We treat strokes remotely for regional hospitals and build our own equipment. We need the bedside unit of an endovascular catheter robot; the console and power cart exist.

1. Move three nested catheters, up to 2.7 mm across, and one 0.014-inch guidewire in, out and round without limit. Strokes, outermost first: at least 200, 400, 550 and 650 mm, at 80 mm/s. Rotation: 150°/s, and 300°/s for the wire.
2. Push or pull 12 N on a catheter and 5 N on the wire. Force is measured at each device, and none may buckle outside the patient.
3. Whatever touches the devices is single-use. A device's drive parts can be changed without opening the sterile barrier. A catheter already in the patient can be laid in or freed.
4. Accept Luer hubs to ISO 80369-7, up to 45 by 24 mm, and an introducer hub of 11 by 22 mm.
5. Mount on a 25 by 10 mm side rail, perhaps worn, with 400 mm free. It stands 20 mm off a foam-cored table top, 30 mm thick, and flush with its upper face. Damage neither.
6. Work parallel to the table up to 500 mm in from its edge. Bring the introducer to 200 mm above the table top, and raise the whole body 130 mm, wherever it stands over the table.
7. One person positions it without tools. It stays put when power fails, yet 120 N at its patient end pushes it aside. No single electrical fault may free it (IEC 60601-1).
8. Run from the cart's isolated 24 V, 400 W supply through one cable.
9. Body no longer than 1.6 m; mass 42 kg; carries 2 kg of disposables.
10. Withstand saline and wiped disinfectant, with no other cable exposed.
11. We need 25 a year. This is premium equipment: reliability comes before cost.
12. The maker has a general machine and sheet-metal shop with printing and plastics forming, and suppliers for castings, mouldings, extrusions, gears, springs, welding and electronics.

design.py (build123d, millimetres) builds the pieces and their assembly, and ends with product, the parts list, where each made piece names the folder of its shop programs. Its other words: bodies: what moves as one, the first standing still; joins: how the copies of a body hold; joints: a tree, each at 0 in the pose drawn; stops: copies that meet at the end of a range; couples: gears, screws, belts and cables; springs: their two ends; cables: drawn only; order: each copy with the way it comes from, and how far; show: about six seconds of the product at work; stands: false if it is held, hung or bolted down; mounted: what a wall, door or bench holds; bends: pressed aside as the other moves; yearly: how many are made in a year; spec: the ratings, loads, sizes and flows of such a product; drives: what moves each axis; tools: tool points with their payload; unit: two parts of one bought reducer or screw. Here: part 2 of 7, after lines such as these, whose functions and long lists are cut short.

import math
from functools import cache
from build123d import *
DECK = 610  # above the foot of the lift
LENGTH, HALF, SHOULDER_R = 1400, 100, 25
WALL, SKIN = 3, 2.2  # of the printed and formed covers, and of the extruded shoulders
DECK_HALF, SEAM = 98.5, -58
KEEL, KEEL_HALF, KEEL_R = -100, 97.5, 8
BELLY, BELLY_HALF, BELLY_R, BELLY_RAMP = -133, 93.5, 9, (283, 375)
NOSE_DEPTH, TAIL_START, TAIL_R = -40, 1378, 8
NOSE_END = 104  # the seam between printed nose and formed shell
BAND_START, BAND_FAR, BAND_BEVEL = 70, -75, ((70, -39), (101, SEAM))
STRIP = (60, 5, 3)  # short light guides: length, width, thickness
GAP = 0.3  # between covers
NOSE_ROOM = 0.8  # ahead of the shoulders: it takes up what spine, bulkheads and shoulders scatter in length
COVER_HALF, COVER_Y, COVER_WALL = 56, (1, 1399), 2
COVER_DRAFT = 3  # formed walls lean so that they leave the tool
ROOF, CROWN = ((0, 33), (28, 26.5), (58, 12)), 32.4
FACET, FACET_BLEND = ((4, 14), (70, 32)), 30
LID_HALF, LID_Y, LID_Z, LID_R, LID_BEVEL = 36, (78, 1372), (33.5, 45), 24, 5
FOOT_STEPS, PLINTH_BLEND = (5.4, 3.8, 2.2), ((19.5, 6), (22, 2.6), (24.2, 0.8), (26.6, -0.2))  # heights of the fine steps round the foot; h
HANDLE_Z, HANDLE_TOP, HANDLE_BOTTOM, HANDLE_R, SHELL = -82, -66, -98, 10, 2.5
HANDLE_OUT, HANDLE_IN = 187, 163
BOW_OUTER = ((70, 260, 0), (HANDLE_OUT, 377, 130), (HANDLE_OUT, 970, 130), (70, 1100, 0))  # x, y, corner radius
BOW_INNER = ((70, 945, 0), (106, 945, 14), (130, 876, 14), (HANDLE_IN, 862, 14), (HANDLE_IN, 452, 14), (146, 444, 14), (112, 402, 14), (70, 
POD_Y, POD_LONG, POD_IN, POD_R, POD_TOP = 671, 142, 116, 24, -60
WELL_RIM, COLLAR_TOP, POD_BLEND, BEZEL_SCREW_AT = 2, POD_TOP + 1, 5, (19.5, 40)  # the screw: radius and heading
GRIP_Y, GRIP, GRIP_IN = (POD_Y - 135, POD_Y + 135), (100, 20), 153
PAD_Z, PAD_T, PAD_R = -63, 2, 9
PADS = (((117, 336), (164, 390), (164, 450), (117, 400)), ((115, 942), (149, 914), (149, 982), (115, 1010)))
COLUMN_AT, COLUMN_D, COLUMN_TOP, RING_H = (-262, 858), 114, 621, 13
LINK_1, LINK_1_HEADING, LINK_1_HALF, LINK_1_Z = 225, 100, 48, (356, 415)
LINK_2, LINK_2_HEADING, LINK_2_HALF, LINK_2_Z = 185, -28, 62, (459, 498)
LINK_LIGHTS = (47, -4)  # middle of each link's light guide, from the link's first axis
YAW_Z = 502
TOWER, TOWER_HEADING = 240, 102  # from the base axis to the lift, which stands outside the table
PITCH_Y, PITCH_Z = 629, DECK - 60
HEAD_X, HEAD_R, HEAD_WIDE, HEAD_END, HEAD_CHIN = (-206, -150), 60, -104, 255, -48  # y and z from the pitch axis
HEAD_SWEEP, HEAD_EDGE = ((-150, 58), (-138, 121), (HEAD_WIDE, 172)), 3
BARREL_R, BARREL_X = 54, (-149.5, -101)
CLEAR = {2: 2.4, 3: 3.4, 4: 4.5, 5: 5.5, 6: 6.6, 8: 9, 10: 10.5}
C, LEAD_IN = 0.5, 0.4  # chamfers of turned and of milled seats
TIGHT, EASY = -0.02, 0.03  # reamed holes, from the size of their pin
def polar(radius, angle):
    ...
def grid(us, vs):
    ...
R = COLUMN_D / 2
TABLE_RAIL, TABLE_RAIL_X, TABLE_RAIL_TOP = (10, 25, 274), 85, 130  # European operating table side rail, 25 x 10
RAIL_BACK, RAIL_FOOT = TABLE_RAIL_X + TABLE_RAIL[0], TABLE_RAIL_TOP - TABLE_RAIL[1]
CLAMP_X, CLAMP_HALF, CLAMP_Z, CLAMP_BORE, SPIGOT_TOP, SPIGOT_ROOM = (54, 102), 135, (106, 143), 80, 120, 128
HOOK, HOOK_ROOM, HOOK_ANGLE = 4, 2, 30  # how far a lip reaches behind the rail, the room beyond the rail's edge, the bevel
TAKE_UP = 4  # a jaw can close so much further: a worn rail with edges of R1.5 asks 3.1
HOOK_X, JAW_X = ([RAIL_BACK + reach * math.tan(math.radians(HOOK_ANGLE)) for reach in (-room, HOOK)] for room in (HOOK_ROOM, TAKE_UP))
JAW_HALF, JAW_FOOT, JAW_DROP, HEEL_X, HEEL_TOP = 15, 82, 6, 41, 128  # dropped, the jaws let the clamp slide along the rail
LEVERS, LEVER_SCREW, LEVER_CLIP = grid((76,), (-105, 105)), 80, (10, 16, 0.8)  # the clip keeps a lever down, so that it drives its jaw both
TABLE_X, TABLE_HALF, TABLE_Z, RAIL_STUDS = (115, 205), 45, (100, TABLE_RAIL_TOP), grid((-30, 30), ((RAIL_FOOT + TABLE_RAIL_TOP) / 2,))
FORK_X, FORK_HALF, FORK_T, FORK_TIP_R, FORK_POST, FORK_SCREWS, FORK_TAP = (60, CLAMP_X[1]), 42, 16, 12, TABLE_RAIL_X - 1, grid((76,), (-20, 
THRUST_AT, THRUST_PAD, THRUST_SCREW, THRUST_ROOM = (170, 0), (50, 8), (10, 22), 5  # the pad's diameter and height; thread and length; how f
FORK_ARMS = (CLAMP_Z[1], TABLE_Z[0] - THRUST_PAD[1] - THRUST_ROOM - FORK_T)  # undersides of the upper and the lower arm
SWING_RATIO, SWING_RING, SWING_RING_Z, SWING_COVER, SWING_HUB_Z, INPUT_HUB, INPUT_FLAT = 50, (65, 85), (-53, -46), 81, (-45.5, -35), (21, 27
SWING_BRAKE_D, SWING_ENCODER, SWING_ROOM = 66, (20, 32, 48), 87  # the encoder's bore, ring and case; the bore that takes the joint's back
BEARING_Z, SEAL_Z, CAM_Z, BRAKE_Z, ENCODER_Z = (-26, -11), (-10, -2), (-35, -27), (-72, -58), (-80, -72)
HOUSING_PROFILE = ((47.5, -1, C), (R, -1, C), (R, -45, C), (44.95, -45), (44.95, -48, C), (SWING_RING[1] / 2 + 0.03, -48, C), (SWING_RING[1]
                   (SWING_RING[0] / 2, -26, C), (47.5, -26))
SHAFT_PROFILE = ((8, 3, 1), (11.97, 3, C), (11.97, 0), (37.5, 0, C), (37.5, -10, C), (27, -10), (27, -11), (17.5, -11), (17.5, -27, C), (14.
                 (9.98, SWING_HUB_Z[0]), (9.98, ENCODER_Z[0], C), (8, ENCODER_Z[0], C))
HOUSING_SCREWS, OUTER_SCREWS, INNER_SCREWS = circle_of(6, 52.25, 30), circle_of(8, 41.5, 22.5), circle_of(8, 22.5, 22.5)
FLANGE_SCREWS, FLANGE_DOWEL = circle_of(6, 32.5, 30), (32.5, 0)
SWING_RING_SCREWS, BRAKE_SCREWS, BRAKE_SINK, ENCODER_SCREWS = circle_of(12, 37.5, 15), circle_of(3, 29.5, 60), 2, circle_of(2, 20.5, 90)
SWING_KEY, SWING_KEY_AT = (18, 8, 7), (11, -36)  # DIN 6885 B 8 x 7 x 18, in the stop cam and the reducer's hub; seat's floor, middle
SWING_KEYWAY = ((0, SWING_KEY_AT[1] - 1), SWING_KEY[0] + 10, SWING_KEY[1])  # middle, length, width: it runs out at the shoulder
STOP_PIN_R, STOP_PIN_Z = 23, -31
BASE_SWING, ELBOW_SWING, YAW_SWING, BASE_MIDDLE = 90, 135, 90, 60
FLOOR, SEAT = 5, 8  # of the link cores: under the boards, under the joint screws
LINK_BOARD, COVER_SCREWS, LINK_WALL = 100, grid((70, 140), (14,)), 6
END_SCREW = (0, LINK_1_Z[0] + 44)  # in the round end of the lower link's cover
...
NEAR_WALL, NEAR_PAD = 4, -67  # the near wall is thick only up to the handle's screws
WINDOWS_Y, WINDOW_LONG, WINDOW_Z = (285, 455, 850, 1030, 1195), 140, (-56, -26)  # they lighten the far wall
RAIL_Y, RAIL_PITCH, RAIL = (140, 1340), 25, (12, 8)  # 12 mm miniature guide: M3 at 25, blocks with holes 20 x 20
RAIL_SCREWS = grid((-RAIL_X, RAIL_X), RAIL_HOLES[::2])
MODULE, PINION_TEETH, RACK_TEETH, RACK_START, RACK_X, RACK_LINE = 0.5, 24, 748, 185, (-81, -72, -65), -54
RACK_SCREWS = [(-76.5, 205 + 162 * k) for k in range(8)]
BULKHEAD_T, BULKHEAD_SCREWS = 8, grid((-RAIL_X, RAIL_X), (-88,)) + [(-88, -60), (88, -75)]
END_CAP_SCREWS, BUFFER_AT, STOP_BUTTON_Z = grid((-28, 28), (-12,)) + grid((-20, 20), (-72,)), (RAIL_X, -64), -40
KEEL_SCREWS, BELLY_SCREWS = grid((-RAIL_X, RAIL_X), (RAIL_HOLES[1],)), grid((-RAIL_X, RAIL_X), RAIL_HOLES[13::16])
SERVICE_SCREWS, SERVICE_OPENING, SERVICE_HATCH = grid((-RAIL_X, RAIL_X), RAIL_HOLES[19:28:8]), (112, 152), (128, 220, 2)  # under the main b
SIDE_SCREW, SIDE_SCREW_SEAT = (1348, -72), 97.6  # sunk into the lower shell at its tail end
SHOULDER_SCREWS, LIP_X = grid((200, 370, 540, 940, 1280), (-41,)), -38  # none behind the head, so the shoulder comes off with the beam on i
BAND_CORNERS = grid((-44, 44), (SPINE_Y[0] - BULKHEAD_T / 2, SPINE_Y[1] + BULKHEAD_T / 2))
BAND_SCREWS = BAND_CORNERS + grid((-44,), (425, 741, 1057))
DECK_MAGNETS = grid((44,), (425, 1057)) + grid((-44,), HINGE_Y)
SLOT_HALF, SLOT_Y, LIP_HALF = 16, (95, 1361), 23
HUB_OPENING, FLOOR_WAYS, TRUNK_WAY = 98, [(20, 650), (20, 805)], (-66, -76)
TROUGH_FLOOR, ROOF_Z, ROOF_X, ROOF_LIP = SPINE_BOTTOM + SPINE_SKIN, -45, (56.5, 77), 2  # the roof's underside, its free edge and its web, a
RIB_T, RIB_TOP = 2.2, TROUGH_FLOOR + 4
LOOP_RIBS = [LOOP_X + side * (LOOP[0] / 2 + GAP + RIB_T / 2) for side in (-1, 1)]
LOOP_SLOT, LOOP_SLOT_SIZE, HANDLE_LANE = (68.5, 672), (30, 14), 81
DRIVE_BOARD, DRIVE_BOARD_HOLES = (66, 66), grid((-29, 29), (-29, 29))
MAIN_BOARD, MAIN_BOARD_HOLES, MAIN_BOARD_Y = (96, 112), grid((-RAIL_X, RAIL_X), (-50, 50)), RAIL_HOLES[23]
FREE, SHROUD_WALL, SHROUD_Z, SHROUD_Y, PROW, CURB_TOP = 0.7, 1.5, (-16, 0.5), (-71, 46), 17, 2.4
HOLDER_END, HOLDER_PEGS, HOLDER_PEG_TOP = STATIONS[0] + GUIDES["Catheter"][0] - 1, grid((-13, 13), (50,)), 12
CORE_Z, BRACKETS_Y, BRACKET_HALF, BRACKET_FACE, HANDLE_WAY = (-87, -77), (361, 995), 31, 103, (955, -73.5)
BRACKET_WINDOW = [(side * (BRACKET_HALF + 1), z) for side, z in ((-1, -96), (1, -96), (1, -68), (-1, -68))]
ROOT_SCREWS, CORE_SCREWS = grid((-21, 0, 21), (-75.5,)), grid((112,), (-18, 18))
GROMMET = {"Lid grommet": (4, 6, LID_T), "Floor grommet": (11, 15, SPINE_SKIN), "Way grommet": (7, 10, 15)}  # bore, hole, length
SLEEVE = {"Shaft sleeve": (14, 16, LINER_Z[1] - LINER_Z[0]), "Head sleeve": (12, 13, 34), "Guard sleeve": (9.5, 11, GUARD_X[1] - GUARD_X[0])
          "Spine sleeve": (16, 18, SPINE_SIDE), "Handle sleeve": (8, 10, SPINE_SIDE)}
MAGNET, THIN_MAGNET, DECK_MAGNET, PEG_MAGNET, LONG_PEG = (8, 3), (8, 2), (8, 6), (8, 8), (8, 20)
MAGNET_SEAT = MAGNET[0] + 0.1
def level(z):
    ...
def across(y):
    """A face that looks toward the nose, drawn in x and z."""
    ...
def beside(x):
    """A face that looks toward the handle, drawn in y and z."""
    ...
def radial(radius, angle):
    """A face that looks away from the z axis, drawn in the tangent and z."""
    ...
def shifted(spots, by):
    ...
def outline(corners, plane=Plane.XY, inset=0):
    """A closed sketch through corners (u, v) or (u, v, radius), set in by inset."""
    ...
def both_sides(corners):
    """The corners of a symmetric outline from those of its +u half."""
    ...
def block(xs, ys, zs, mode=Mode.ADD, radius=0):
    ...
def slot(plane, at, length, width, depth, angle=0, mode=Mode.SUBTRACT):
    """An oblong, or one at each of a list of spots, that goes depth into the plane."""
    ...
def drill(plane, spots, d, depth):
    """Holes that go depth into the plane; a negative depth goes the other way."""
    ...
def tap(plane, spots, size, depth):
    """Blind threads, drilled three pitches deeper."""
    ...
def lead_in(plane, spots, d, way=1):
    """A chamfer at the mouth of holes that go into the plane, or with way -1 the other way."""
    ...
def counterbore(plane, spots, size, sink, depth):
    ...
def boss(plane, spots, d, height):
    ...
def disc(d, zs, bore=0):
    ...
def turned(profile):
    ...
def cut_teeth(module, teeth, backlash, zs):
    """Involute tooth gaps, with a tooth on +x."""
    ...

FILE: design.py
# ================================================================ the skin: outer shapes, and with inset the room inside
def upper_section(y, inset=0):
    return outline(both_sides([(HALF - inset, SEAM), (DECK_HALF - inset, -inset, SHOULDER_R - inset)]), across(y))


def lower_section(y, inset=0, top=SEAM):
    lean = (HALF - KEEL_HALF) / (SEAM - KEEL)
    return outline(both_sides([(KEEL_HALF - inset + lean * inset, KEEL + inset, KEEL_R - inset), (HALF - inset + lean * (top - SEAM), top)]), across(y))


def belly_section(y, bottom, inset=0):
    lean, top = math.tan(math.radians(COVER_DRAFT)), KEEL + 14
    return outline(both_sides([(BELLY_HALF - inset + lean * (bottom + inset - BELLY), bottom + inset, BELLY_R - inset), (BELLY_HALF - inset + lean * (top - BELLY), top)]), across(y))


@cache
def tray_body(inset=0, start=NOSE_END, end=TAIL_START, top=SEAM):
    with BuildPart() as tray:
        extrude(lower_section(start, inset, top), start - end)
        loft([belly_section(BELLY_RAMP[0], KEEL + 1, inset), belly_section(BELLY_RAMP[1], BELLY, inset)], ruled=True)
        extrude(belly_section(BELLY_RAMP[1], BELLY, inset), BELLY_RAMP[1] - end)
    return tray.part


@cache
def nose_body(inset=0):
    slope = math.atan2(NOSE_DEPTH - KEEL, NOSE_END)
    chin = inset / math.cos(slope)
    with BuildPart() as nose:
        extrude(outline(both_sides([(KEEL_HALF - inset, KEEL + inset, KEEL_R - inset), (HALF - inset, SEAM), (DECK_HALF - inset, -inset, SHOULDER_R - inset)]), across(inset)), inset - NOSE_END)
        extrude(outline([(0, NOSE_DEPTH + chin), (NOSE_END, KEEL + chin), (NOSE_END, BELLY), (0, BELLY)], beside(0)), 2 * HALF, both=True, mode=Mode.SUBTRACT)
        if not inset:
            chin = [e for e in nose.edges().filter_by(GeomType.LINE) if abs(e.center().X) > KEEL_HALF - 1 and e.bounding_box().size.Y > 1 < e.bounding_box().size.Z]
            fillet([*nose.faces().sort_by(Axis.Y)[0].edges(), *chin], WALL)
    return nose.part


@cache
def tail_body(inset=0):
    lean = math.tan(math.radians(COVER_DRAFT))
    side = [(BELLY_HALF - inset, BELLY + inset, BELLY_R - inset), (BELLY_HALF + lean * (KEEL - BELLY) + 1 - inset, KEEL), (HALF - inset, SEAM), (DECK_HALF - inset, -inset, SHOULDER_R - inset)]
    with BuildPart() as tail:
        extrude(outline(both_sides(side), across(TAIL_START)), TAIL_START - LENGTH + inset)
        fillet(tail.faces().sort_by(Axis.Y)[-1].edges(), TAIL_R - inset)
    return tail.part


def drafted(corners, z0, z1, inset=0, mode=Mode.ADD):
    """A block on a plan at z = 0 whose sides lean in by the forming draft."""
    lean = math.tan(math.radians(COVER_DRAFT))
    loft([outline(corners, level(z), inset + lean * z) for z in (z0, z1)], ruled=True, mode=mode)


def lid_plan():
    half = LID_HALF + LID_Z[0] * math.tan(math.radians(COVER_DRAFT))
    return both_sides([(half, LID_Y[0], LID_R), (half, LID_Y[1], 9)])


@cache
def cover_body(inset=0, foot=0):
    (y0, z0), (y1, z1) = FACET
    slope = (z1 - z0) / (y1 - y0)
    sunk = inset * math.hypot(1, slope)
    with BuildPart() as cover:
        drafted(both_sides([(COVER_HALF, COVER_Y[0], COVER_HALF - 2), (COVER_HALF, COVER_Y[1], 9)]), foot, 36, inset)
        with BuildSketch(across(0)):
            with BuildLine():
                for side in (1, -1):
                    ThreePointArc(*[(side * x, z - sunk) for x, z in ROOF])
                Polyline((ROOF[2][0], ROOF[2][1] - sunk), (ROOF[2][0], 40), (-ROOF[2][0], 40), (-ROOF[2][0], ROOF[2][1] - sunk))
            make_face()
        extrude(amount=-LENGTH, mode=Mode.SUBTRACT)
        extrude(outline([(0, z0 - slope * y0 - sunk), (100, z0 + slope * (100 - y0) - sunk), (0, 60)], beside(0)), HALF, both=True, mode=Mode.SUBTRACT)
        facet = cover.faces(Select.LAST).filter_by(GeomType.PLANE).sort_by(SortBy.AREA)[-1]
        fillet([e for f in cover.faces() if f.normal_at().Z > 0.2 and not f.is_same(facet) for e in f.edges() if e in facet.edges()], FACET_BLEND - inset)
        walls = {e for f in cover.faces() if abs(f.normal_at().Z) < 0.2 for e in f.edges()}
        roof = {e for f in cover.faces() if f.normal_at().Z > 0.2 for e in f.edges()}
        fillet([e for e in cover.edges() if e in walls & roof], 4 - inset)
        block((-LID_HALF, LID_HALF), (0, LENGTH), (CROWN - inset, LID_Z[1]), Mode.SUBTRACT)
        for step, z in enumerate(FOOT_STEPS, 1):
            drafted(both_sides([(COVER_HALF, COVER_Y[0], COVER_HALF - 2), (COVER_HALF, COVER_Y[1], 9)]), foot, z, inset - 0.3 * step)
        with BuildPart():
            drafted(lid_plan(), 15, LID_Z[0] - GAP - inset, inset)
            fillet(faces().sort_by(Axis.Z)[-1].edges(), 2.5 - inset)
        loft([outline(lid_plan(), level(z - inset / 2), inset + z * math.tan(math.radians(COVER_DRAFT)) - flare) for z, flare in PLINTH_BLEND], ruled=True)
    return cover.part


@cache
def lid_body(inset=0, foot=LID_Z[0]):
    with BuildPart() as lid:
        drafted(lid_plan(), foot, LID_Z[1] - inset, inset)
        chamfer(lid.faces().sort_by(Axis.Z)[-1].edges(), LID_BEVEL - 0.6 * inset)
        if not inset:
            fillet([e for e in lid.edges() if e.bounding_box().min.Z > foot + 1 and e.bounding_box().size.Z < 0.1], COVER_WALL)
    return lid.part


def pad_plan(k, z, inset=0):
    return outline([(*c, PAD_R) for c in PADS[k]], level(z), inset)


@cache
def handle_body(inset=0):
    with BuildPart() as handle:
        extrude(outline(BOW_OUTER + BOW_INNER, level(HANDLE_BOTTOM + inset), inset), HANDLE_TOP - HANDLE_BOTTOM - 2 * inset)
        fillet([e for e in handle.edges().filter_by(Axis.Z, reverse=True) if e.center().X > 75], HANDLE_R - inset)
        bow = handle.part
        with BuildPart() as pod:
            block((POD_IN + inset, HANDLE_OUT - 4 - inset), (POD_Y - POD_LONG / 2 + inset, POD_Y + POD_LONG / 2 - inset), (HANDLE_BOTTOM + 0.5 + inset, POD_TOP), radius=POD_R - inset)
            with BuildSketch(beside(0)):
                with BuildLine():
                    crown = ThreePointArc((POD_Y - 80, POD_TOP - 7 - inset), (POD_Y, POD_TOP - 0.5 - inset), (POD_Y + 80, POD_TOP - 7 - inset))
                    Polyline(crown @ 1, (POD_Y + 80, 0), (POD_Y - 80, 0), crown @ 0)
                make_face()
            extrude(amount=2 * HALF, mode=Mode.SUBTRACT)
            fillet(edges().filter_by(Axis.Z, reverse=True), 8 - inset)
        if not inset:
            fillet(new_edges(bow, pod.part, combined=handle.part), POD_BLEND)
        for y in GRIP_Y:
            with BuildSketch(beside(GRIP_IN + inset)):
                with Locations((y, HANDLE_Z)):
                    RectangleRounded(GRIP[0] - 2 * inset, GRIP[1] - 2 * inset, 9 - inset)
            extrude(amount=HANDLE_IN + 10 - GRIP_IN - inset)
        if not inset:
            for k in (0, 1):
                loft([pad_plan(k, HANDLE_TOP - 8, -3), pad_plan(k, HANDLE_TOP, -3), pad_plan(k, PAD_Z, -1)], ruled=True)
                fillet(handle.faces(Select.LAST).sort_by(Axis.Z)[-1].edges(), 1)
        extrude(outline([(0, SEAM), (HALF + GAP, SEAM), (KEEL_HALF + GAP, KEEL), (0, KEEL)], across(0)), -LENGTH, mode=Mode.SUBTRACT)
    return handle.part


def head_profile(x, inset=0):
    with BuildSketch(beside(x)) as sketch:
        Circle(HEAD_R)
        Polygon((0, -HEAD_R), (130, HEAD_CHIN), (HEAD_END, HEAD_CHIN), (HEAD_END, HEAD_R), (0, HEAD_R), align=None)
        fillet(sketch.vertices().group_by(Axis.X)[-1], 9)
        if inset:
            offset(amount=-inset, kind=Kind.INTERSECTION)
    return sketch.sketch


@cache
def head_body(inset=0):
    far, near = HEAD_X[0] + inset, HEAD_X[1] - inset
    with BuildPart() as head:
        extrude(head_profile(far, inset), HEAD_WIDE - inset - far)
        with BuildSketch():
            with BuildLine():
                sweep = ThreePointArc(*[(x - inset, y) for x, y in HEAD_SWEEP])
                Polyline(sweep @ 1, (0, HEAD_SWEEP[2][1]), (0, -HALF), (near, -HALF), sweep @ 0)
            make_face()
        extrude(amount=HALF, both=True, mode=Mode.SUBTRACT)
        for side, z in ((1, HEAD_R), (-1, HEAD_CHIN)):
            corner = (HEAD_WIDE - inset * 0.7, z - side * inset * 0.7)
            extrude(outline([(corner[0] - 9, corner[1] + side), (corner[0] + 1, corner[1] - 9 * side), (corner[0] + 1, corner[1] + side)], across(140)), -HEAD_END, mode=Mode.SUBTRACT)
        fillet(head.faces().sort_by(Axis.X)[0].edges(), 4 - inset)
        slot(beside(far), (BLISTER_Y, 0), *(size - 2 * inset for size in BLISTER_SIZE), BLISTER_HIGH, mode=Mode.ADD)
        fillet(head.faces().sort_by(Axis.X)[0].edges(), 6 - inset)
        if not inset:
            cheek = {e for f in head.faces() if f.normal_at().X > 0.2 and abs(f.normal_at().Z) < 0.1 and f.center().Y < HEAD_SWEEP[2][1] for e in f.edges()}
            rim = {e for f in head.faces() if abs(f.normal_at().X) < 0.01 for e in f.edges()}
            fillet(ShapeList(cheek & rim).sort_by(Axis.Y), HEAD_EDGE)
    return head.part


def barrel_profile(x, inset=0):
    with BuildSketch(beside(x)) as sketch:
        Circle(BARREL_R - inset)
        Rectangle(BARREL_R - inset, 2 * (BARREL_R - inset), align=(Align.MIN, Align.CENTER))
        fillet(sketch.vertices().group_by(Axis.X)[-1], 15 - inset)
    return sketch.sketch


def link_plan(length, half, z):
    with BuildSketch(level(z)) as sketch:
        with Locations((length / 2, 0)):
            SlotCenterToCenter(length, 2 * half)
    return sketch.sketch


# ================================================================ table clamp and swing joints
@cache
def make_clamp_body():
    (x0, x1), (z0, z1) = CLAMP_X, CLAMP_Z
    with BuildPart() as body:
        with BuildSketch(level(z0)):
            Circle(R)
            add(outline([(0, -R), (x0, -R, 20), (x0, -CLAMP_HALF, 4), (x1, -CLAMP_HALF, 4), (x1, CLAMP_HALF, 4), (x0, CLAMP_HALF, 4), (x0, R, 20), (0, R)]))
        extrude(amount=z1 - z0)
        top, lip = TABLE_RAIL_TOP + HOOK_ROOM, TABLE_RAIL_TOP - HOOK
        extrude(outline([(TABLE_RAIL_X, z0), (TABLE_RAIL_X, top), (HOOK_X[0], top), (HOOK_X[1], lip), (x1, lip), (x1, z0)], across(0)), CLAMP_HALF, both=True, mode=Mode.SUBTRACT)
        with BuildPart(mode=Mode.SUBTRACT):  # round the spigot that the lift tube hangs on
            disc(SPIGOT_ROOM, (z0, SPIGOT_TOP), 2 * TUBE_SEAT - 0.2)
        drill(level(z1), [(0, 0)], CLAMP_BORE, z1 - z0)
        lead_in(level(z1), [(0, 0)], CLAMP_BORE)
        drill(level(z1), [LIFT_MOTOR_AT], LIFT_MOTOR_ROOM, z1 - z0)
        slot(level(SPIGOT_TOP), polar(R - 7, LIFT_MOTOR_HEADING), 26, 16, SPIGOT_TOP - z0, LIFT_MOTOR_HEADING)
        counterbore(level(z0), GUIDE_SCREWS, 6, z0 - GUIDE_SCREW_SEAT, z0 - z1)
        drill(level(z1), LEVERS + FORK_SCREWS, CLEAR[10], z1 - z0)
        for angle in TUBE_SCREWS:
            tap(radial(TUBE_SEAT, angle), [(0, TUBE_SCREWS_Z[1])], 4, 10)
    return body.part


@cache
def make_clamp_jaw():
    """Its heel slides on the back of the body, and its bevelled lip bears behind the rail: only the rail stops it."""
    floor, lip = RAIL_FOOT - TAKE_UP, RAIL_FOOT + HOOK
    with BuildPart() as jaw:
        extrude(outline([(HEEL_X, JAW_FOOT, 9), (CLAMP_X[1], JAW_FOOT, 9), (CLAMP_X[1], lip, 1), (JAW_X[1], lip), (JAW_X[0], floor), (CLAMP_X[0], floor),
                         (CLAMP_X[0], HEEL_TOP), (CLAMP_X[0] - 6, HEEL_TOP, 3), (HEEL_X, floor, 9)], across(0)), JAW_HALF, both=True)
        drill(level(floor), [(LEVERS[0][0], 0)], 10, floor - JAW_FOOT)
    return jaw.part


def fork_arm(z, high):
    plan = both_sides([(FORK_HALF, FORK_X[0], 4), (FORK_HALF, FORK_X[1], 20), (FORK_TIP_R, THRUST_AT[0] + FORK_TIP_R, 10)])
    extrude(outline([(x, y, radius) for y, x, radius in plan], level(z)), high)
    drill(level(z), [THRUST_AT], THRUST_SCREW[0], -high)


@cache
def make_upper_fork():
    with BuildPart() as fork:
        fork_arm(FORK_ARMS[0], FORK_T)
        drill(level(FORK_ARMS[0]), FORK_SCREWS, CLEAR[10], -FORK_T)
    return fork.part


@cache
def make_lower_fork():
    """Its post stands under the clamp's body, and its arm passes under the rail."""
    with BuildPart() as fork:
        fork_arm(FORK_ARMS[1], CLAMP_Z[0] - FORK_ARMS[1])
        block((FORK_POST, TABLE_X[1]), (-FORK_HALF, FORK_HALF), (FORK_ARMS[1] + FORK_T, CLAMP_Z[0]), Mode.SUBTRACT)
        tap(level(CLAMP_Z[0]), FORK_SCREWS, 10, FORK_TAP)
    return fork.part


def base_plan(z):
    with BuildSketch(level(z)) as plan:
        Circle(R)
        with Locations((TOWER, 0)):
            Circle(CUP_D / 2 + LINK_WALL)
        Rectangle(TOWER, 2 * BASE_HALF, align=(Align.MIN, Align.CENTER))
        fillet([v for v in plan.vertices() if abs(abs(v.Y) - BASE_HALF) < 0.01], 10)
    return plan.sketch


@cache
def make_base_bracket():
    """It stands on the quill and carries the base joint; it is hollow from below."""
    (z0, z1), inner, tower = BASE_Z, BASE_HALF - LINK_WALL, (TOWER, 0)
    with BuildPart() as bracket:
        extrude(base_plan(z0), z1 - z0)
        block((-R, BASE_STEP), (-R, R), (BASE_SEAT, z1), Mode.SUBTRACT)
        drill(level(BASE_SEAT), [(0, 0)], SWING_ROOM, BASE_SEAT - z0)
        drill(level(BASE_SEAT), [(0, 0)], 90, 3.5)
        lead_in(level(BASE_SEAT), [(0, 0)], 90)
        tap(level(BASE_SEAT), BASE_JOINT_SCREWS, 4, 11)
        block(BASE_ROOM, (-inner, inner), (z0, z1 - BASE_ROOF), Mode.SUBTRACT, 9)
        block((0, BASE_BOARD), (-BASE_ARCH[0], BASE_ARCH[0]), (z0, BASE_ARCH[1]), Mode.SUBTRACT)
        drill(level(z0), [tower], CUP_D, z0 - SKIRT_Z[1])
        drill(level(z0), [tower], QUILL_FLANGE[0], z0 - QUILL_Z[1])
        slot(level(z1 - BASE_ROOF), *LEAD_WAY, z1 - BASE_ROOF - z0)
        counterbore(level(z1), shifted(FLANGE_SCREWS, tower), 5, 5, z1 - QUILL_Z[1])
        drill(level(z1), shifted([FLANGE_DOWEL], tower), 6 + EASY, z1 - QUILL_Z[1])
        drill(level(z1), shifted(DRIVE_BOARD_HOLES, (BASE_BOARD, 0)), 3, BASE_ROOF)
        drill(across(-BASE_HALF), [SOCKET_AT], 16, LINK_WALL + 1)
        tap(level(z0), BASE_LID_SCREWS, 3, -LID_TAP)
    return bracket.part


@cache
def make_bracket_lid():
    with BuildPart() as lid:
        extrude(base_plan(BASE_Z[0] - LID_T), LID_T)
        block((BASE_ROOM[1] + 4, 2 * TOWER), (-R, R), (BASE_Z[0] - LID_T, BASE_Z[0]), Mode.SUBTRACT)
        drill(level(BASE_Z[0]), BASE_LID_SCREWS, CLEAR[3], LID_T)
    return lid.part


@cache
def make_joint_housing():
    with BuildPart() as housing:
        turned(HOUSING_PROFILE)
        counterbore(level(-1), HOUSING_SCREWS, 4, 8, 44)
        tap(level(BEARING_Z[0]), OUTER_SCREWS, 4, 11)
        tap(level(SWING_RING_Z[1]), SWING_RING_SCREWS, 3, -9)
        drill(radial(R, 180), [(0, STOP_PIN_Z)], 6 + TIGHT, R - STOP_PIN_R)
    return housing.part


@cache
def make_joint_shaft():
    with BuildPart() as shaft:
        turned(SHAFT_PROFILE)
        counterbore(level(0), INNER_SCREWS, 4, 4.5, 11)
        drill(level(0), FLANGE_SCREWS, 5, 10)
        drill(level(0), [FLANGE_DOWEL], 6 + TIGHT, 10)
        slot(beside(18), *SWING_KEYWAY, 18 - SWING_KEY_AT[0], 90)
    return shaft.part

def stop_cam(swing):
    """Its lug meets the housing's pin after swing degrees each way."""
    with BuildPart() as cam:
        with BuildSketch(level(CAM_Z[0])):
            Circle(29)
            for side in (1, -1):
                with Locations(Rot(0, 0, side * (180 - swing))), Locations((0, -3 * side)):
                    Rectangle(40, 40, align=(Align.MIN, Align.MIN if side > 0 else Align.MAX), mode=Mode.SUBTRACT)
            Rectangle(30, 80, align=(Align.MAX, Align.CENTER), mode=Mode.SUBTRACT)
            Circle(STOP_PIN_R - 0.5)
            Circle(15.1, mode=Mode.SUBTRACT)
            Rectangle(18.4, SWING_KEY[1] + 0.2, align=(Align.MIN, Align.CENTER), mode=Mode.SUBTRACT)
        extrude(amount=CAM_Z[1] - CAM_Z[0])
    return cam.part


@cache
def make_swing_cam():
    return stop_cam(BASE_SWING)


@cache
def make_elbow_cam():
    return stop_cam(ELBOW_SWING)


# ================================================================ links
def joint_seat(z):
    """Pilot, dowel and screw holes where a link stands on a joint shaft."""
    drill(level(z + SEAT), [(0, 0)], 24, SEAT)
    lead_in(level(z), [(0, 0)], 24, -1)
    drill(level(z + SEAT), FLANGE_SCREWS, CLEAR[5], SEAT)
    drill(level(z + SEAT), [FLANGE_DOWEL], 6 + EASY, SEAT)


def link_fittings(k, z):
    tap(level(LINK_RIMS[k]), LINK_LID_SCREWS[k], 3, LID_TAP)
    for side in (1, -1):
        drill(across(side * CORE_HALVES[k]), shifted(COVER_SCREWS, (0, z)), 3, -side * 8)


@cache
def make_lower_link():
    half, (z0, z1) = CORE_HALVES[0], LINK_1_Z
    with BuildPart() as link:
        with BuildSketch(level(z0)) as plan:
            add(link_plan(LINK_1, half, 0))
            with Locations((LINK_1, 0)):
                Circle(R)
            fillet([v for v in plan.vertices() if LINK_1 - R < v.X < LINK_1 - 10], 8.5)
        extrude(amount=z1 - 1 - z0)
        with BuildSketch(level(LINK_RIMS[0])):  # lid and cover lie in this step
            Rectangle(2 * LINK_1 - 20, 2 * COLUMN_D)
            with Locations((LINK_1, 0)):
                Circle(R + 0.5, mode=Mode.SUBTRACT)
        extrude(amount=z1 - LINK_RIMS[0], mode=Mode.SUBTRACT)
        extrude(outline([(-39, -39, 38), (166, -39, 9), (166, 39, 9), (-39, 39, 38)], level(z0 + SEAT)), z1, mode=Mode.SUBTRACT)
        block((42, 166), (-39, 39), (z0 + FLOOR, z1), Mode.SUBTRACT, 9)
        block((150, LINK_1), (-13, 13), (z0 + FLOOR, z1), Mode.SUBTRACT)
        drill(level(z1), [(LINK_1, 0)], SWING_ROOM, z1 - z0 - FLOOR)
        drill(level(z1 - 1), [(LINK_1, 0)], 90, 3.5)
        lead_in(level(z1 - 1), [(LINK_1, 0)], 90)
        tap(level(z1 - 1), shifted(HOUSING_SCREWS, (LINK_1, 0)), 4, 11)
        joint_seat(z0)
        drill(level(z0 + FLOOR), shifted(DRIVE_BOARD_HOLES, (LINK_BOARD, 0)), 3, FLOOR)
        link_fittings(0, z0)
        drill(beside(-half), [END_SCREW], 3, -8)
    return link.part


@cache
def make_upper_link():
    half, z0, rim, yaw = CORE_HALVES[1], LINK_2_Z[0], LINK_RIMS[1], (LINK_2, 0)
    with BuildPart() as link:
        extrude(link_plan(LINK_2, half, z0), rim - z0)
        with BuildSketch(level(z0 + SEAT)) as hollow:
            add(link_plan(LINK_2, half - LINK_WALL, 0))
            with Locations(yaw):
                Circle(YAW_BOSS / 2, mode=Mode.SUBTRACT)
                Rectangle(YAW_RIB, 2 * half, mode=Mode.SUBTRACT)
            fillet([v for v in hollow.vertices() if abs(abs(v.X - LINK_2) - YAW_RIB / 2) < 0.01], 5.5)
        extrude(amount=rim - z0, mode=Mode.SUBTRACT)
        block((44, 128), (-44, 44), (z0 + FLOOR, rim), Mode.SUBTRACT, 9)
        boss(level(rim), [yaw], YAW_BOSS, YAW_Z - rim)
        drill(level(YAW_Z), [yaw], 24, YAW_Z - z0 - FLOOR)
        lead_in(level(YAW_Z), [yaw], 24)
        counterbore(level(z0), YAW_SCREWS, 5, z0 + SEAT - YAW_Z, z0 - YAW_Z)
        drill(level(YAW_Z), YAW_DOWEL, 6 + EASY, YAW_Z - z0)
        drill(yaw_way(), [(0, YAW_WAY[1])], YAW_WAY[2], half + YAW_BOSS / 2 + 1)
        joint_seat(z0)
        link_fittings(1, z0)
    return link.part


def yaw_way():
    """The face that the trunk's hole is drilled from, between the yaw joint's screws."""
    return Plane(Pos(LINK_2, 0) * radial(CORE_HALVES[1], YAW_WAY[0]).location)


def link_lid(k, length, opening):
    with BuildPart() as lid:
        top = level(LINK_RIMS[k] + LID_T)
        extrude(link_plan(length, CORE_HALVES[k], LINK_RIMS[k]), LID_T)
        drill(top, [(length, 0)], opening, LID_T)
        drill(top, LINK_LID_SCREWS[k], CLEAR[3], LID_T)
        drill(top, [LAMP_WAYS[k]], GROMMET["Lid grommet"][1], LID_T)
        if opening > 2 * CORE_HALVES[k]:
            block((length - opening / 2 + 9, length), (-R, R), (LINK_RIMS[k], LINK_RIMS[k] + LID_T), Mode.SUBTRACT)
    return lid.part


@cache
def make_lower_link_lid():
    return link_lid(0, LINK_1, COLUMN_D + 2)


@cache
def make_upper_link_lid():
    return link_lid(1, LINK_2, YAW_BOSS + 1)


def link_cover(length, half, zs, light_x, opening):
    with BuildPart() as cover:
        extrude(link_plan(length, half, zs[0]), zs[1] - zs[0])
        fillet(cover.faces().sort_by(Axis.Z)[-1].edges(), 1)
        extrude(link_plan(length, half - SHELL, zs[0]), zs[1] - zs[0] - SHELL, mode=Mode.SUBTRACT)
        drill(level(zs[1]), [(length, 0)], opening, zs[1] - zs[0])
        slot(level(zs[1]), (light_x, 0), STRIP[0] + 0.2, STRIP[1] + 0.2, SHELL)
        drill(across(-half), shifted(COVER_SCREWS, (0, zs[0])), CLEAR[3], 2 * half)
    return cover.part


@cache
def make_lower_link_cover():
    with BuildPart() as cover:
        add(link_cover(LINK_1, LINK_1_HALF, LINK_1_Z, LINK_LIGHTS[0], COLUMN_D + 2))
        block((COVER_TIPS, LINK_1), (-R, R), LINK_1_Z, Mode.SUBTRACT)
        drill(beside(-LINK_1_HALF), [END_SCREW], CLEAR[3], -2 * SHELL)
    return cover.part


@cache
def make_upper_link_cover():
    return link_cover(LINK_2, LINK_2_HALF, LINK_2_Z, LINK_LIGHTS[1], YAW_BOSS + 2)


@cache
def make_light_strip():
    with BuildPart() as strip:
        slot(level(0), (0, 0), *STRIP, mode=Mode.ADD)
    return strip.part


# ================================================================ lift and column
@cache
def make_lift_guide():
    flange, key = level(GUIDE_FLANGE[0]), (0, GUIDE_KEY_Z)
    with BuildPart() as guide:
        turned(GUIDE_PROFILE)
        drill(flange, GUIDE_SCREWS, 6, GUIDE_FLANGE[0] - GUIDE_FLANGE[1])
        drill(flange, [LIFT_MOTOR_AT], LIFT_MOTOR_ROOM, GUIDE_FLANGE[0] - GUIDE_Z[0])
        slot(beside(GUIDE_R), key, KEY_FLANGE[0] + 0.4, KEY_FLANGE[1] + 0.4, GUIDE_R - KEY_FLANGE_X[0], 90)
        slot(beside(KEY_FLANGE_X[0]), key, *GUIDE_KEY, 9, 90)
        drill(beside(KEY_FLANGE_X[0]), shifted(GUIDE_KEY_SCREWS, key), 3, 9)
    return guide.part


def wedge(x, length, middle, mode):
    """The V of key and keyway, from the key's shoulder down to x."""
    with BuildSketch(beside(KEY_SHOULDER)) as shoulder:
        with Locations((0, middle)):
            SlotOverall(length, GUIDE_KEY[1], rotation=90)
    extrude(shoulder.sketch, x - KEY_SHOULDER, taper=KEY_ANGLE, mode=mode)


@cache
def make_guide_key():
    x0, x1 = KEY_FLANGE_X
    with BuildPart() as key:
        slot(beside(x1), (0, 0), *KEY_FLANGE, x1 - x0, 90, Mode.ADD)
        slot(beside(x0), (0, 0), *GUIDE_KEY, x0 - KEY_SHOULDER, 90, Mode.ADD)
        wedge(KEYWAY_FLOOR + 0.3, GUIDE_KEY[0], 0, Mode.ADD)
        counterbore(beside(x1), GUIDE_KEY_SCREWS, 3, 3, x1 - x0)
    return key.part


@cache
def make_quill():
    with BuildPart() as quill:
        turned(QUILL_PROFILE)
        wedge(KEYWAY_FLOOR, GUIDE_KEY[0] + LIFT, GUIDE_KEY_Z - LIFT / 2, Mode.SUBTRACT)
        drill(level(QUILL_Z[1]), QUILL_SCREWS, 5, QUILL_FLANGE[1])
        drill(level(QUILL_Z[1]), [QUILL_DOWEL], 6 + TIGHT, QUILL_FLANGE[1])
        tap(level(QUILL_FOOT), NUT_SCREWS, 3, -8)
    return quill.part


@cache
def make_lift_skirt():
    with BuildPart() as skirt:
        turned(SKIRT_PROFILE)
    return skirt.part


@cache
def make_lift_plate():
    thick = PLATE_Z[1] - PLATE_Z[0]
    with BuildPart() as plate:
        turned(PLATE_PROFILE)
        drill(level(PLATE_Z[1]), [LIFT_MOTOR_AT], 10, thick)
        counterbore(level(PLATE_Z[0]), LIFT_MOTOR_SCREWS, 3, -6, -thick)
        drill(level(PLATE_Z[1]), GEAR_CAP_SCREWS, 3, thick)
        for angle in TUBE_SCREWS:
            tap(radial(R - TUBE_WALL, angle), [(0, TUBE_SCREWS_Z[0])], 4, 10)
    return plate.part


@cache
def make_lift_tube():
    with BuildPart() as tube:
        turned(TUBE_PROFILE)
        for angle in TUBE_SCREWS:
            drill(radial(R, angle), grid((0,), TUBE_SCREWS_Z), CLEAR[4], 2 * TUBE_WALL)
    return tube.part


@cache
def make_lift_wheel():
    with BuildPart() as wheel:
        turned(WHEEL_PROFILE)
        cut_teeth(LIFT_MODULE, LIFT_TEETH[1], BACKLASH, LIFT_GEAR_Z)
        block((0, 6.4), (-1.5, 1.5), (LIFT_GEAR_Z[0], PLATE_Z[0]), Mode.SUBTRACT)  # DIN 6885 3 x 3
    return wheel.part


@cache
def make_lift_pinion():
    with BuildPart() as pinion:
        turned(LIFT_PINION_PROFILE)
        cut_teeth(LIFT_MODULE, LIFT_TEETH[0], BACKLASH, LIFT_GEAR_Z)
        drill(beside(7), [(0, LIFT_GEAR_Z[0] - 3)], 3, 7)
    return pinion.part


@cache
def make_gear_cap():
    floor, top = GEAR_CAP_Z + 3, PLATE_Z[0]
    with BuildPart() as cap:
        turned(((0, SCREW_END - 4), (13, SCREW_END - 4, 1), (13, GEAR_CAP_Z), (R, GEAR_CAP_Z, 9), (R, top), (R - 2, top), (R - 2, floor, 6), (10, floor), (10, SCREW_END - 1), (0, SCREW_END - 1)))
        boss(level(floor), GEAR_CAP_SCREWS, 10, top - floor)
        counterbore(level(GEAR_CAP_Z), GEAR_CAP_SCREWS, 3, GEAR_CAP_Z + 5 - top, GEAR_CAP_Z - top)
    return cap.part


@cache
def make_column():
    with BuildPart() as column:
        turned(COLUMN_PROFILE)
        block((COLUMN_FLAT, R), (-R, R), (COLUMN_FOOT, RING_Z - 3), Mode.SUBTRACT)
        tap(level(COLUMN_FOOT), HOUSING_SCREWS, 4, -11)
        drill(level(RING_Z + 1.5), CAP_SCREWS, 2, 7.5)
        drill(beside(COLUMN_FLAT), shifted(PAD_SCREWS, (0, PITCH_Z)), 8, 17)
        drill(beside(COLUMN_FLAT), shifted(PAD_DOWELS, (0, PITCH_Z)), 6 + TIGHT, 17)
        drill(beside(COLUMN_FLAT), shifted([PAD_WAY], (0, PITCH_Z)), 13, 17)
    return column.part


@cache
def make_light_ring():
    with BuildPart() as ring:
        turned(RING_PROFILE)
    return ring.part


@cache
def make_column_cap():
    with BuildPart() as cap:
        turned(CAP_PROFILE)
        counterbore(level(COLUMN_TOP), CAP_SCREWS, 2, 2.2, RING_H)
    return cap.part


# ================================================================ head and pitch drive
@cache
def make_head_core():
    far, near = CORE_X
    pad = COLUMN_AT[0] + COLUMN_FLAT
    with BuildPart() as core:
        extrude(head_profile(far, SHELL + GAP), near - far)
        extrude(outline([(HEAD_REACH - 22, -2, 4), (HEAD_REACH + 22, -2, 4), (HEAD_REACH + 22, 52, 4), (HEAD_REACH - 22, 52, 4)], beside(pad)), far - pad)
        start, (low, high) = CORE_ROOM
        for floor, end in ((PAD_FLOOR, HEAD_END + 18), (CORE_FLOOR, PAD_START)):
            extrude(outline([(start, low, 9), (end, low, 9), (end, high, 9), (start, high, 9)], beside(floor)), near - floor, mode=Mode.SUBTRACT)
        block((HEAD_LID_X, near), (HEAD_LID_START - C, HEAD_END), (-HEAD_R, HEAD_R), Mode.SUBTRACT)
        tap(beside(HEAD_LID_X), HEAD_LID_SCREWS, 3, LID_TAP)
        drill(beside(near), [(0, 0)], 60, near - CORE_WEB[1])
        drill(beside(near), [(0, 0)], ROTOR_SEAT, near - CORE_WEB[0] - 1)
        drill(beside(far), [(0, 0)], 70, far - CORE_WEB[0])
        drill(beside(near), [(0, 0)], 23, near - far)
        lead_in(beside(near), [(0, 0)], 60)
        lead_in(beside(CORE_WEB[1]), [(0, 0)], ROTOR_SEAT)
        slot(beside(near), *MOTOR_WAY)  # motor leads
        slot(beside(far), *BACK_WAY[:3], -BACK_WAY[3])  # trunk, brake and encoder leads
        tap(beside(near), REDUCER_SCREWS, 4, 14)
        drill(beside(CORE_WEB[1]), PITCH_BRAKE_SCREWS, 3, CORE_WEB[1] - CORE_WEB[0])
        drill(beside(CORE_FLOOR), shifted(DRIVE_BOARD_HOLES, HEAD_BOARD), 3, FLOOR)
        for spots, d in ((PAD_SCREWS, CLEAR[8]), (PAD_DOWELS, 6 + EASY), ([PAD_WAY], 13)):
            drill(beside(PAD_FLOOR), shifted(spots, (HEAD_REACH, 0)), d, PAD_FLOOR - pad)
        drill(beside(CORE_FLOOR), HEAD_SCREWS, 3, FLOOR)
    return core.part


@cache
def make_head_lid():
    with BuildPart() as lid:
        extrude(head_profile(HEAD_LID_X, SHELL + GAP), LID_T)
        split(bisect_by=across(HEAD_LID_START), keep=Keep.BOTTOM)
        drill(beside(HEAD_LID_X), HEAD_LID_SCREWS, CLEAR[3], -LID_T)
    return lid.part


def head_shell(side):
    """Upper (1) or lower (-1) half; they meet level with the pitch axis."""
    with BuildPart() as shell:
        add(head_body())
        add(head_body(SHELL), mode=Mode.SUBTRACT)
        boss(beside(CORE_X[0]), HEAD_SCREWS, 9, -2)
        drill(beside(CORE_X[0]), HEAD_SCREWS, CLEAR[3], 5)
        drill(beside(HEAD_X[1] + 1), [(0, 0)], 97, 4)
        drill(level(HEAD_R), [(COLUMN_AT[0], HEAD_REACH)], COLUMN_D + 2 * GAP, 2 * HEAD_R)
        block((COLUMN_AT[0], CORE_X[0]), (HEAD_REACH - 22.5, HEAD_REACH + 22.5), (-2.5, 52.5), Mode.SUBTRACT)
        split(bisect_by=level(side * GAP / 3), keep=Keep.TOP if side > 0 else Keep.BOTTOM)
    return shell.part


@cache
def make_upper_head_shell():
    return head_shell(1)


@cache
def make_lower_head_shell():
    return head_shell(-1)


@cache
def make_rotor_shaft():
    with BuildPart() as shaft:
        turned(ROTOR_PROFILE)
        for zs in ROTOR_FLATS:
            block((ROTOR_FLAT, 9), (-9, 9), zs, Mode.SUBTRACT)
    return shaft.part


@cache
def make_motor_cap():
    with BuildPart() as cap:
        turned(MOTOR_CAP_PROFILE)
        drill(level(REDUCER_X[0]), REDUCER_SCREWS, CLEAR[4], REDUCER_X[0] - CORE_X[1])
    return cap.part


@cache
def make_pitch_hub():
    with BuildPart() as hub:
        turned(HUB_PROFILE)
        with BuildSketch(level(NOTCH_X[0])):
            with BuildLine():
                path = CenterArc((0, 0), REDUCER_CIRCLE, NOTCH_ENDS[0], NOTCH_ENDS[1] - NOTCH_ENDS[0])
                Polyline(path @ 1, *[polar(R, a) for a in NOTCH_ENDS[::-1]], path @ 0)
            make_face()
            offset(amount=NOTCH_R)
        extrude(amount=NOTCH_X[1] - NOTCH_X[0], dir=(0, 0, 1), mode=Mode.SUBTRACT)
        counterbore(level(-SPINE_HALF), OUTPUT_SCREWS, 5, 8, 20)
        drill(level(-SPINE_HALF), HUB_SCREWS, 8, 17)
        drill(level(-SPINE_HALF), HUB_DOWELS, 6 + TIGHT, 17)
        for angle in BARREL_SCREWS:
            tap(radial(48, angle), [(0, BARREL_SCREW_X)], 3, 8)
    return hub.part


@cache
def make_barrel():
    with BuildPart() as barrel:
        extrude(barrel_profile(BARREL_X[0]), BARREL_X[1] - BARREL_X[0])
        extrude(barrel_profile(BARREL_X[0], SHELL), -109 - BARREL_X[0], mode=Mode.SUBTRACT)
        drill(beside(BARREL_X[1]), [(0, 0)], 96.4, 10)
        drill(across(-BARREL_R), [(BARREL_SCREW_X, 0)], CLEAR[3], 8)
        drill(level(-BARREL_R), [(BARREL_SCREW_X, 0)], CLEAR[3], -8)
    return barrel.part


# ================================================================ spine and skin of the beam
def spine_section(stock=0):
    """The extruded section; stock stands on the seats of rails and rack."""
    inner, seat, half = SPINE_HALF - SPINE_SIDE, RAIL_Z + stock, RAIL[0] / 2
    low, high = SPINE_BOTTOM + SPINE_SKIN, SPINE_FLOOR - SPINE_SKIN
    ribs = [(x + side * RIB_T / 2, z) for x in LOOP_RIBS[::-1] for side, z in ((1, low), (1, RIB_TOP), (-1, RIB_TOP), (-1, low))]
    (edge, web), ledge, lip = ROOF_X, NEAR_PAD + RIB_T, ROOF_Z - ROOF_LIP
    roof = [(SPINE_HALF - NEAR_WALL, ledge, 1), (web + RIB_T, ledge, 1), (web + RIB_T, ROOF_Z + RIB_T, 2), (edge, ROOF_Z + RIB_T, 1), (edge, lip, 0.8), (edge + RIB_T, lip, 0.8), (edge + RIB_T, ROOF_Z),
            (web, ROOF_Z), (web, NEAR_PAD, 2), (inner, NEAR_PAD, 1)]
    rim = [(-SPINE_HALF, SPINE_BOTTOM, 1), (SPINE_HALF, SPINE_BOTTOM, 1), (SPINE_HALF, NEAR_TOP, 1), (SPINE_HALF - NEAR_WALL, NEAR_TOP, 1), *roof, (inner, low, 1), *ribs,
           (RAIL_X + half, low, 2), (RAIL_X + half, seat), (RAIL_X - half, seat), (RAIL_X - half, SPINE_FLOOR),
           (half - RAIL_X, SPINE_FLOOR), (half - RAIL_X, seat), (-RAIL_X - half, seat), (-RAIL_X - half, RAIL_Z + 2), (LEDGE_X, RAIL_Z + 2, 1),
           (LEDGE_X, LEDGE_Z + stock), (RACK_X[0], LEDGE_Z + stock), (RACK_X[0], LEDGE_Z - 1), (-inner, LEDGE_Z - 1), (-inner, FAR_TOP, 1), (-SPINE_HALF, FAR_TOP, 1)]
    voids = [(-inner, LEDGE_X - SPINE_SKIN, LEDGE_Z - 6), (LEDGE_X, -RAIL_X - half, high), (half - RAIL_X, -1.5, high), (1.5, RAIL_X - half, high)]
    with BuildSketch() as section:
        add(outline(rim))
        for x0, x1, top in voids:
            with Locations(((x0 + x1) / 2, (low + top) / 2)):
                RectangleRounded(x1 - x0, top - low, 2, mode=Mode.SUBTRACT)
    return section.sketch


@cache
def make_spine():
    axis = (PITCH_Y, PITCH_Z - DECK)
    with BuildPart() as spine:
        with BuildSketch(across(SPINE_Y[0])):
            add(spine_section())
        extrude(amount=SPINE_Y[0] - SPINE_Y[1])
        tap(level(RAIL_Z), RAIL_SCREWS, 3, 7)
        drill(level(LEDGE_Z), RACK_SCREWS, 3, 6)
        slot(beside(-SPINE_HALF), grid(WINDOWS_Y, (sum(WINDOW_Z) / 2,)), WINDOW_LONG, WINDOW_Z[1] - WINDOW_Z[0], -SPINE_SIDE)
        slot(level(RIB_TOP), LOOP_SLOT, *LOOP_SLOT_SIZE, RIB_TOP - SPINE_BOTTOM)
        drill(level(SPINE_FLOOR), FLOOR_WAYS, 10, SPINE_FLOOR - SPINE_BOTTOM)
        tap(level(SPINE_BOTTOM), KEEL_SCREWS + BELLY_SCREWS + SERVICE_SCREWS, 4, -10)
        tap(level(SPINE_BOTTOM), shifted(MAIN_BOARD_HOLES, (0, MAIN_BOARD_Y)), 3, -7)
        drill(level(SPINE_BOTTOM), [(TRUNK_WAY[1], PITCH_Y)], 15, -SPINE_SKIN - 2)
        drill(beside(-SPINE_HALF), [(PITCH_Y, TRUNK_WAY[0])], SLEEVE["Spine sleeve"][1], -SPINE_SIDE - 6)
        drill(beside(-SPINE_HALF), shifted(HUB_SCREWS, axis), CLEAR[8], -SPINE_SIDE)
        drill(beside(-SPINE_HALF), shifted(HUB_DOWELS, axis), 6 + EASY, -SPINE_SIDE)
        drill(beside(-SPINE_HALF), SHOULDER_SCREWS, 4, -SPINE_SIDE)
        drill(beside(SPINE_HALF), [s for y in BRACKETS_Y for s in shifted(ROOT_SCREWS, (y, 0))], 6, SPINE_SIDE)
        drill(beside(SPINE_HALF), [HANDLE_WAY], SLEEVE["Handle sleeve"][1], SPINE_SIDE)
        for side in (1, -1):
            drill(beside(side * SPINE_HALF), [SIDE_SCREW], 3, side * SPINE_SIDE)
        tap(across(SPINE_Y[0]), BULKHEAD_SCREWS, 4, 10)
        tap(across(SPINE_Y[1]), BULKHEAD_SCREWS, 4, -10)
    return spine.part

@cache
def make_rack():
    pitch, lean = math.pi * MODULE, math.tan(math.radians(20))
    gap = [(side * (pitch / 4 + BACKLASH / 4 + lean * h), RACK_LINE + h) for side, h in ((-1, MODULE), (-1, -1.25 * MODULE), (1, -1.25 * MODULE), (1, MODULE))]
    end = RACK_START + pitch * RACK_TEETH
    teeth = [(RACK_START + pitch * (k + 0.5) + y, z) for k in range(RACK_TEETH) for y, z in gap]
    with BuildPart() as rack:
        block(RACK_X[:2], (RACK_START, end), (LEDGE_Z, LEDGE_Z + 4))
        drill(level(LEDGE_Z + 4), RACK_SCREWS, CLEAR[3], 4)
        extrude(outline([(RACK_START, LEDGE_Z), (RACK_START, RACK_LINE + MODULE), *teeth, (end, RACK_LINE + MODULE), (end, LEDGE_Z)], beside(RACK_X[1])), RACK_X[2] - RACK_X[1])
    return rack.part


@cache
def make_bulkhead():
    rim = [(-SPINE_HALF, SPINE_BOTTOM, 3), (SPINE_HALF, SPINE_BOTTOM, 3), (SPINE_HALF, -56.5, 2), (79, -56.5, 2), (79, -SKIN, 12), (LIP_X + 2, -SKIN, 1), (LIP_X + 2, -9, 2), (-80, -9, 10), (-SPINE_HALF, -50, 5)]
    with BuildPart() as bulkhead:
        extrude(outline(rim, across(0)), -BULKHEAD_T)
        extrude(outline(both_sides([(64, -54, 8), (64, -22, 8)]), across(0)), -BULKHEAD_T, mode=Mode.SUBTRACT)
        extrude(outline(both_sides([(SLOT_HALF + 1, SHROUD_Z[0] - 2, 3), (SLOT_HALF + 1, -SKIN - 2, 1), (LIP_HALF + 1, -SKIN - 2), (LIP_HALF + 1, 0)]), across(0)), -BULKHEAD_T, mode=Mode.SUBTRACT)  # for shroud and lips
        drill(across(0), BULKHEAD_SCREWS, CLEAR[4], BULKHEAD_T)
        drill(across(0), END_CAP_SCREWS, CLEAR[3], BULKHEAD_T)
        drill(across(0), [BUFFER_AT], 4, BULKHEAD_T)
        tap(level(-SKIN), [(BAND_CORNERS[-1][0], BULKHEAD_T / 2)], 4, 8)
    return bulkhead.part


def shoulder_section(side):
    """The extruded section of the band (1) or of the far shoulder (-1)."""
    tongue = [(side * x, z) for x, z in ((94.2, SEAM - 4), (96.6, SEAM - 4), (96.6, SEAM + 0.5), (99, SEAM + 0.5), (99, SEAM + 3), (94.2, SEAM + 3))]
    with BuildSketch() as section:
        add(Plane.XZ.to_local_coords(upper_section(0)))
        add(Plane.XZ.to_local_coords(upper_section(0, SKIN)), mode=Mode.SUBTRACT)
        with Locations((BAND_FAR + side * GAP / 3, 0)):
            Rectangle(2 * HALF, 2 * HALF + 20, align=(Align.MAX if side > 0 else Align.MIN, Align.CENTER), mode=Mode.SUBTRACT)
        add(outline(tongue))
        if side > 0:  # a hook over the spine's wall
            wall = SPINE_HALF - NEAR_WALL - 0.2
            add(outline([(wall - SKIN, NEAR_TOP - 4, 1), (wall, NEAR_TOP - 4, 1), (wall, NEAR_TOP), (99, NEAR_TOP), (99, NEAR_TOP + SKIN), (wall - SKIN, NEAR_TOP + SKIN, 1)]))
        else:  # a rib against the spine's wall, and a lip under the band
            add(outline([(-99, -45), (-SPINE_HALF, -45, 1), (-SPINE_HALF, -37, 1), (-99, -37)]))
            add(outline([(-86, -2 * SKIN), (LIP_X - 12, -2 * SKIN, 1), (LIP_X - 12, -SKIN - 5, 1), (LIP_X, -SKIN - 5, 1), (LIP_X, -SKIN, 1), (-82, -SKIN)]))
    return section.sketch


def nose_cut():
    """What lies behind the nose cap's edge, in y and z."""
    (y0, z0), (y1, z1) = shifted(BAND_BEVEL, (-NOSE_ROOM, -GAP))
    return [(y0, 10), (y0, z0), (y1, z1), (LENGTH, z1), (LENGTH, 10)]


def shoulder(side):
    (y0, z0), (y1, z1) = BAND_BEVEL
    with BuildSketch(across(BAND_START)) as section:
        add(shoulder_section(side))
    extrude(section.sketch, TAIL_START - BAND_START, dir=(0, 1, 0))
    extrude(outline([(y0, z0), (2 * y1 - y0, 2 * z1 - z0), (y0, 2 * z1 - z0)], beside(0)), 2 * HALF, both=True, mode=Mode.SUBTRACT)


@cache
def make_band():
    with BuildPart() as band:
        shoulder(1)
        block((-SLOT_HALF, SLOT_HALF), SLOT_Y, (-SKIN, 0), Mode.SUBTRACT, 6)
        drill(level(0), BAND_SCREWS, CLEAR[4], SKIN)
        drill(level(0), DECK_MAGNETS, MAGNET_SEAT, SKIN)
    return band.part


@cache
def make_far_shoulder():
    with BuildPart() as far:
        shoulder(-1)
        drill(beside(-HALF), [(PITCH_Y, PITCH_Z - DECK)], HUB_OPENING, -11)
        drill(beside(-HALF), SHOULDER_SCREWS, CLEAR[4], -8)
        drill(beside(-HALF), SHOULDER_SCREWS, 8.5, -1.5)
        drill(level(-SKIN), [s for s in BAND_SCREWS if s[0] < 0], 4, 5)
    return far.part


def service_opening():
    return both_sides([(SERVICE_OPENING[0] / 2, MAIN_BOARD_Y + side * SERVICE_OPENING[1] / 2) for side in (-1, 1)])


@cache
def make_lower_shell():
    with BuildPart() as shell:
        add(tray_body(0, NOSE_END + GAP, TAIL_START - GAP, SEAM - GAP))
        add(tray_body(WALL, NOSE_END - 1, TAIL_START + 1, SEAM + 1), mode=Mode.SUBTRACT)
        drill(level(SPINE_BOTTOM), KEEL_SCREWS + BELLY_SCREWS + SERVICE_SCREWS, CLEAR[4], 40)
        drill(beside(-HALF), [(PITCH_Y, PITCH_Z - DECK)], HUB_OPENING, -12)
        drill(beside(HALF), [HANDLE_WAY], SLEEVE["Handle sleeve"][1], 6)
        for side in (1, -1):
            counterbore(beside(side * HALF), [SIDE_SCREW], 3, side * (HALF - SIDE_SCREW_SEAT), side * 6)
        extrude(outline([(*corner, 8) for corner in service_opening()], level(BELLY)), WALL, mode=Mode.SUBTRACT)
        for y in BRACKETS_Y:
            extrude(outline([(y + u, z, 3.5) for u, z in BRACKET_WINDOW], beside(SPINE_HALF)), 10, mode=Mode.SUBTRACT)
    return shell.part


@cache
def make_service_hatch():
    width, length, thick = SERVICE_HATCH
    with BuildPart() as hatch:
        block((-width / 2, width / 2), (MAIN_BOARD_Y - length / 2, MAIN_BOARD_Y + length / 2), (BELLY - thick, BELLY), radius=12)
        drill(level(BELLY), SERVICE_SCREWS, CLEAR[4], thick)
    return hatch.part


def peg_seats(spots):
    boss(level(-1), spots, MAGNET_SEAT + 6, HOLDER_PEG_TOP - LONG_PEG[1] - 1)
    drill(level(0), spots, MAGNET_SEAT, LONG_PEG[1] - HOLDER_PEG_TOP)
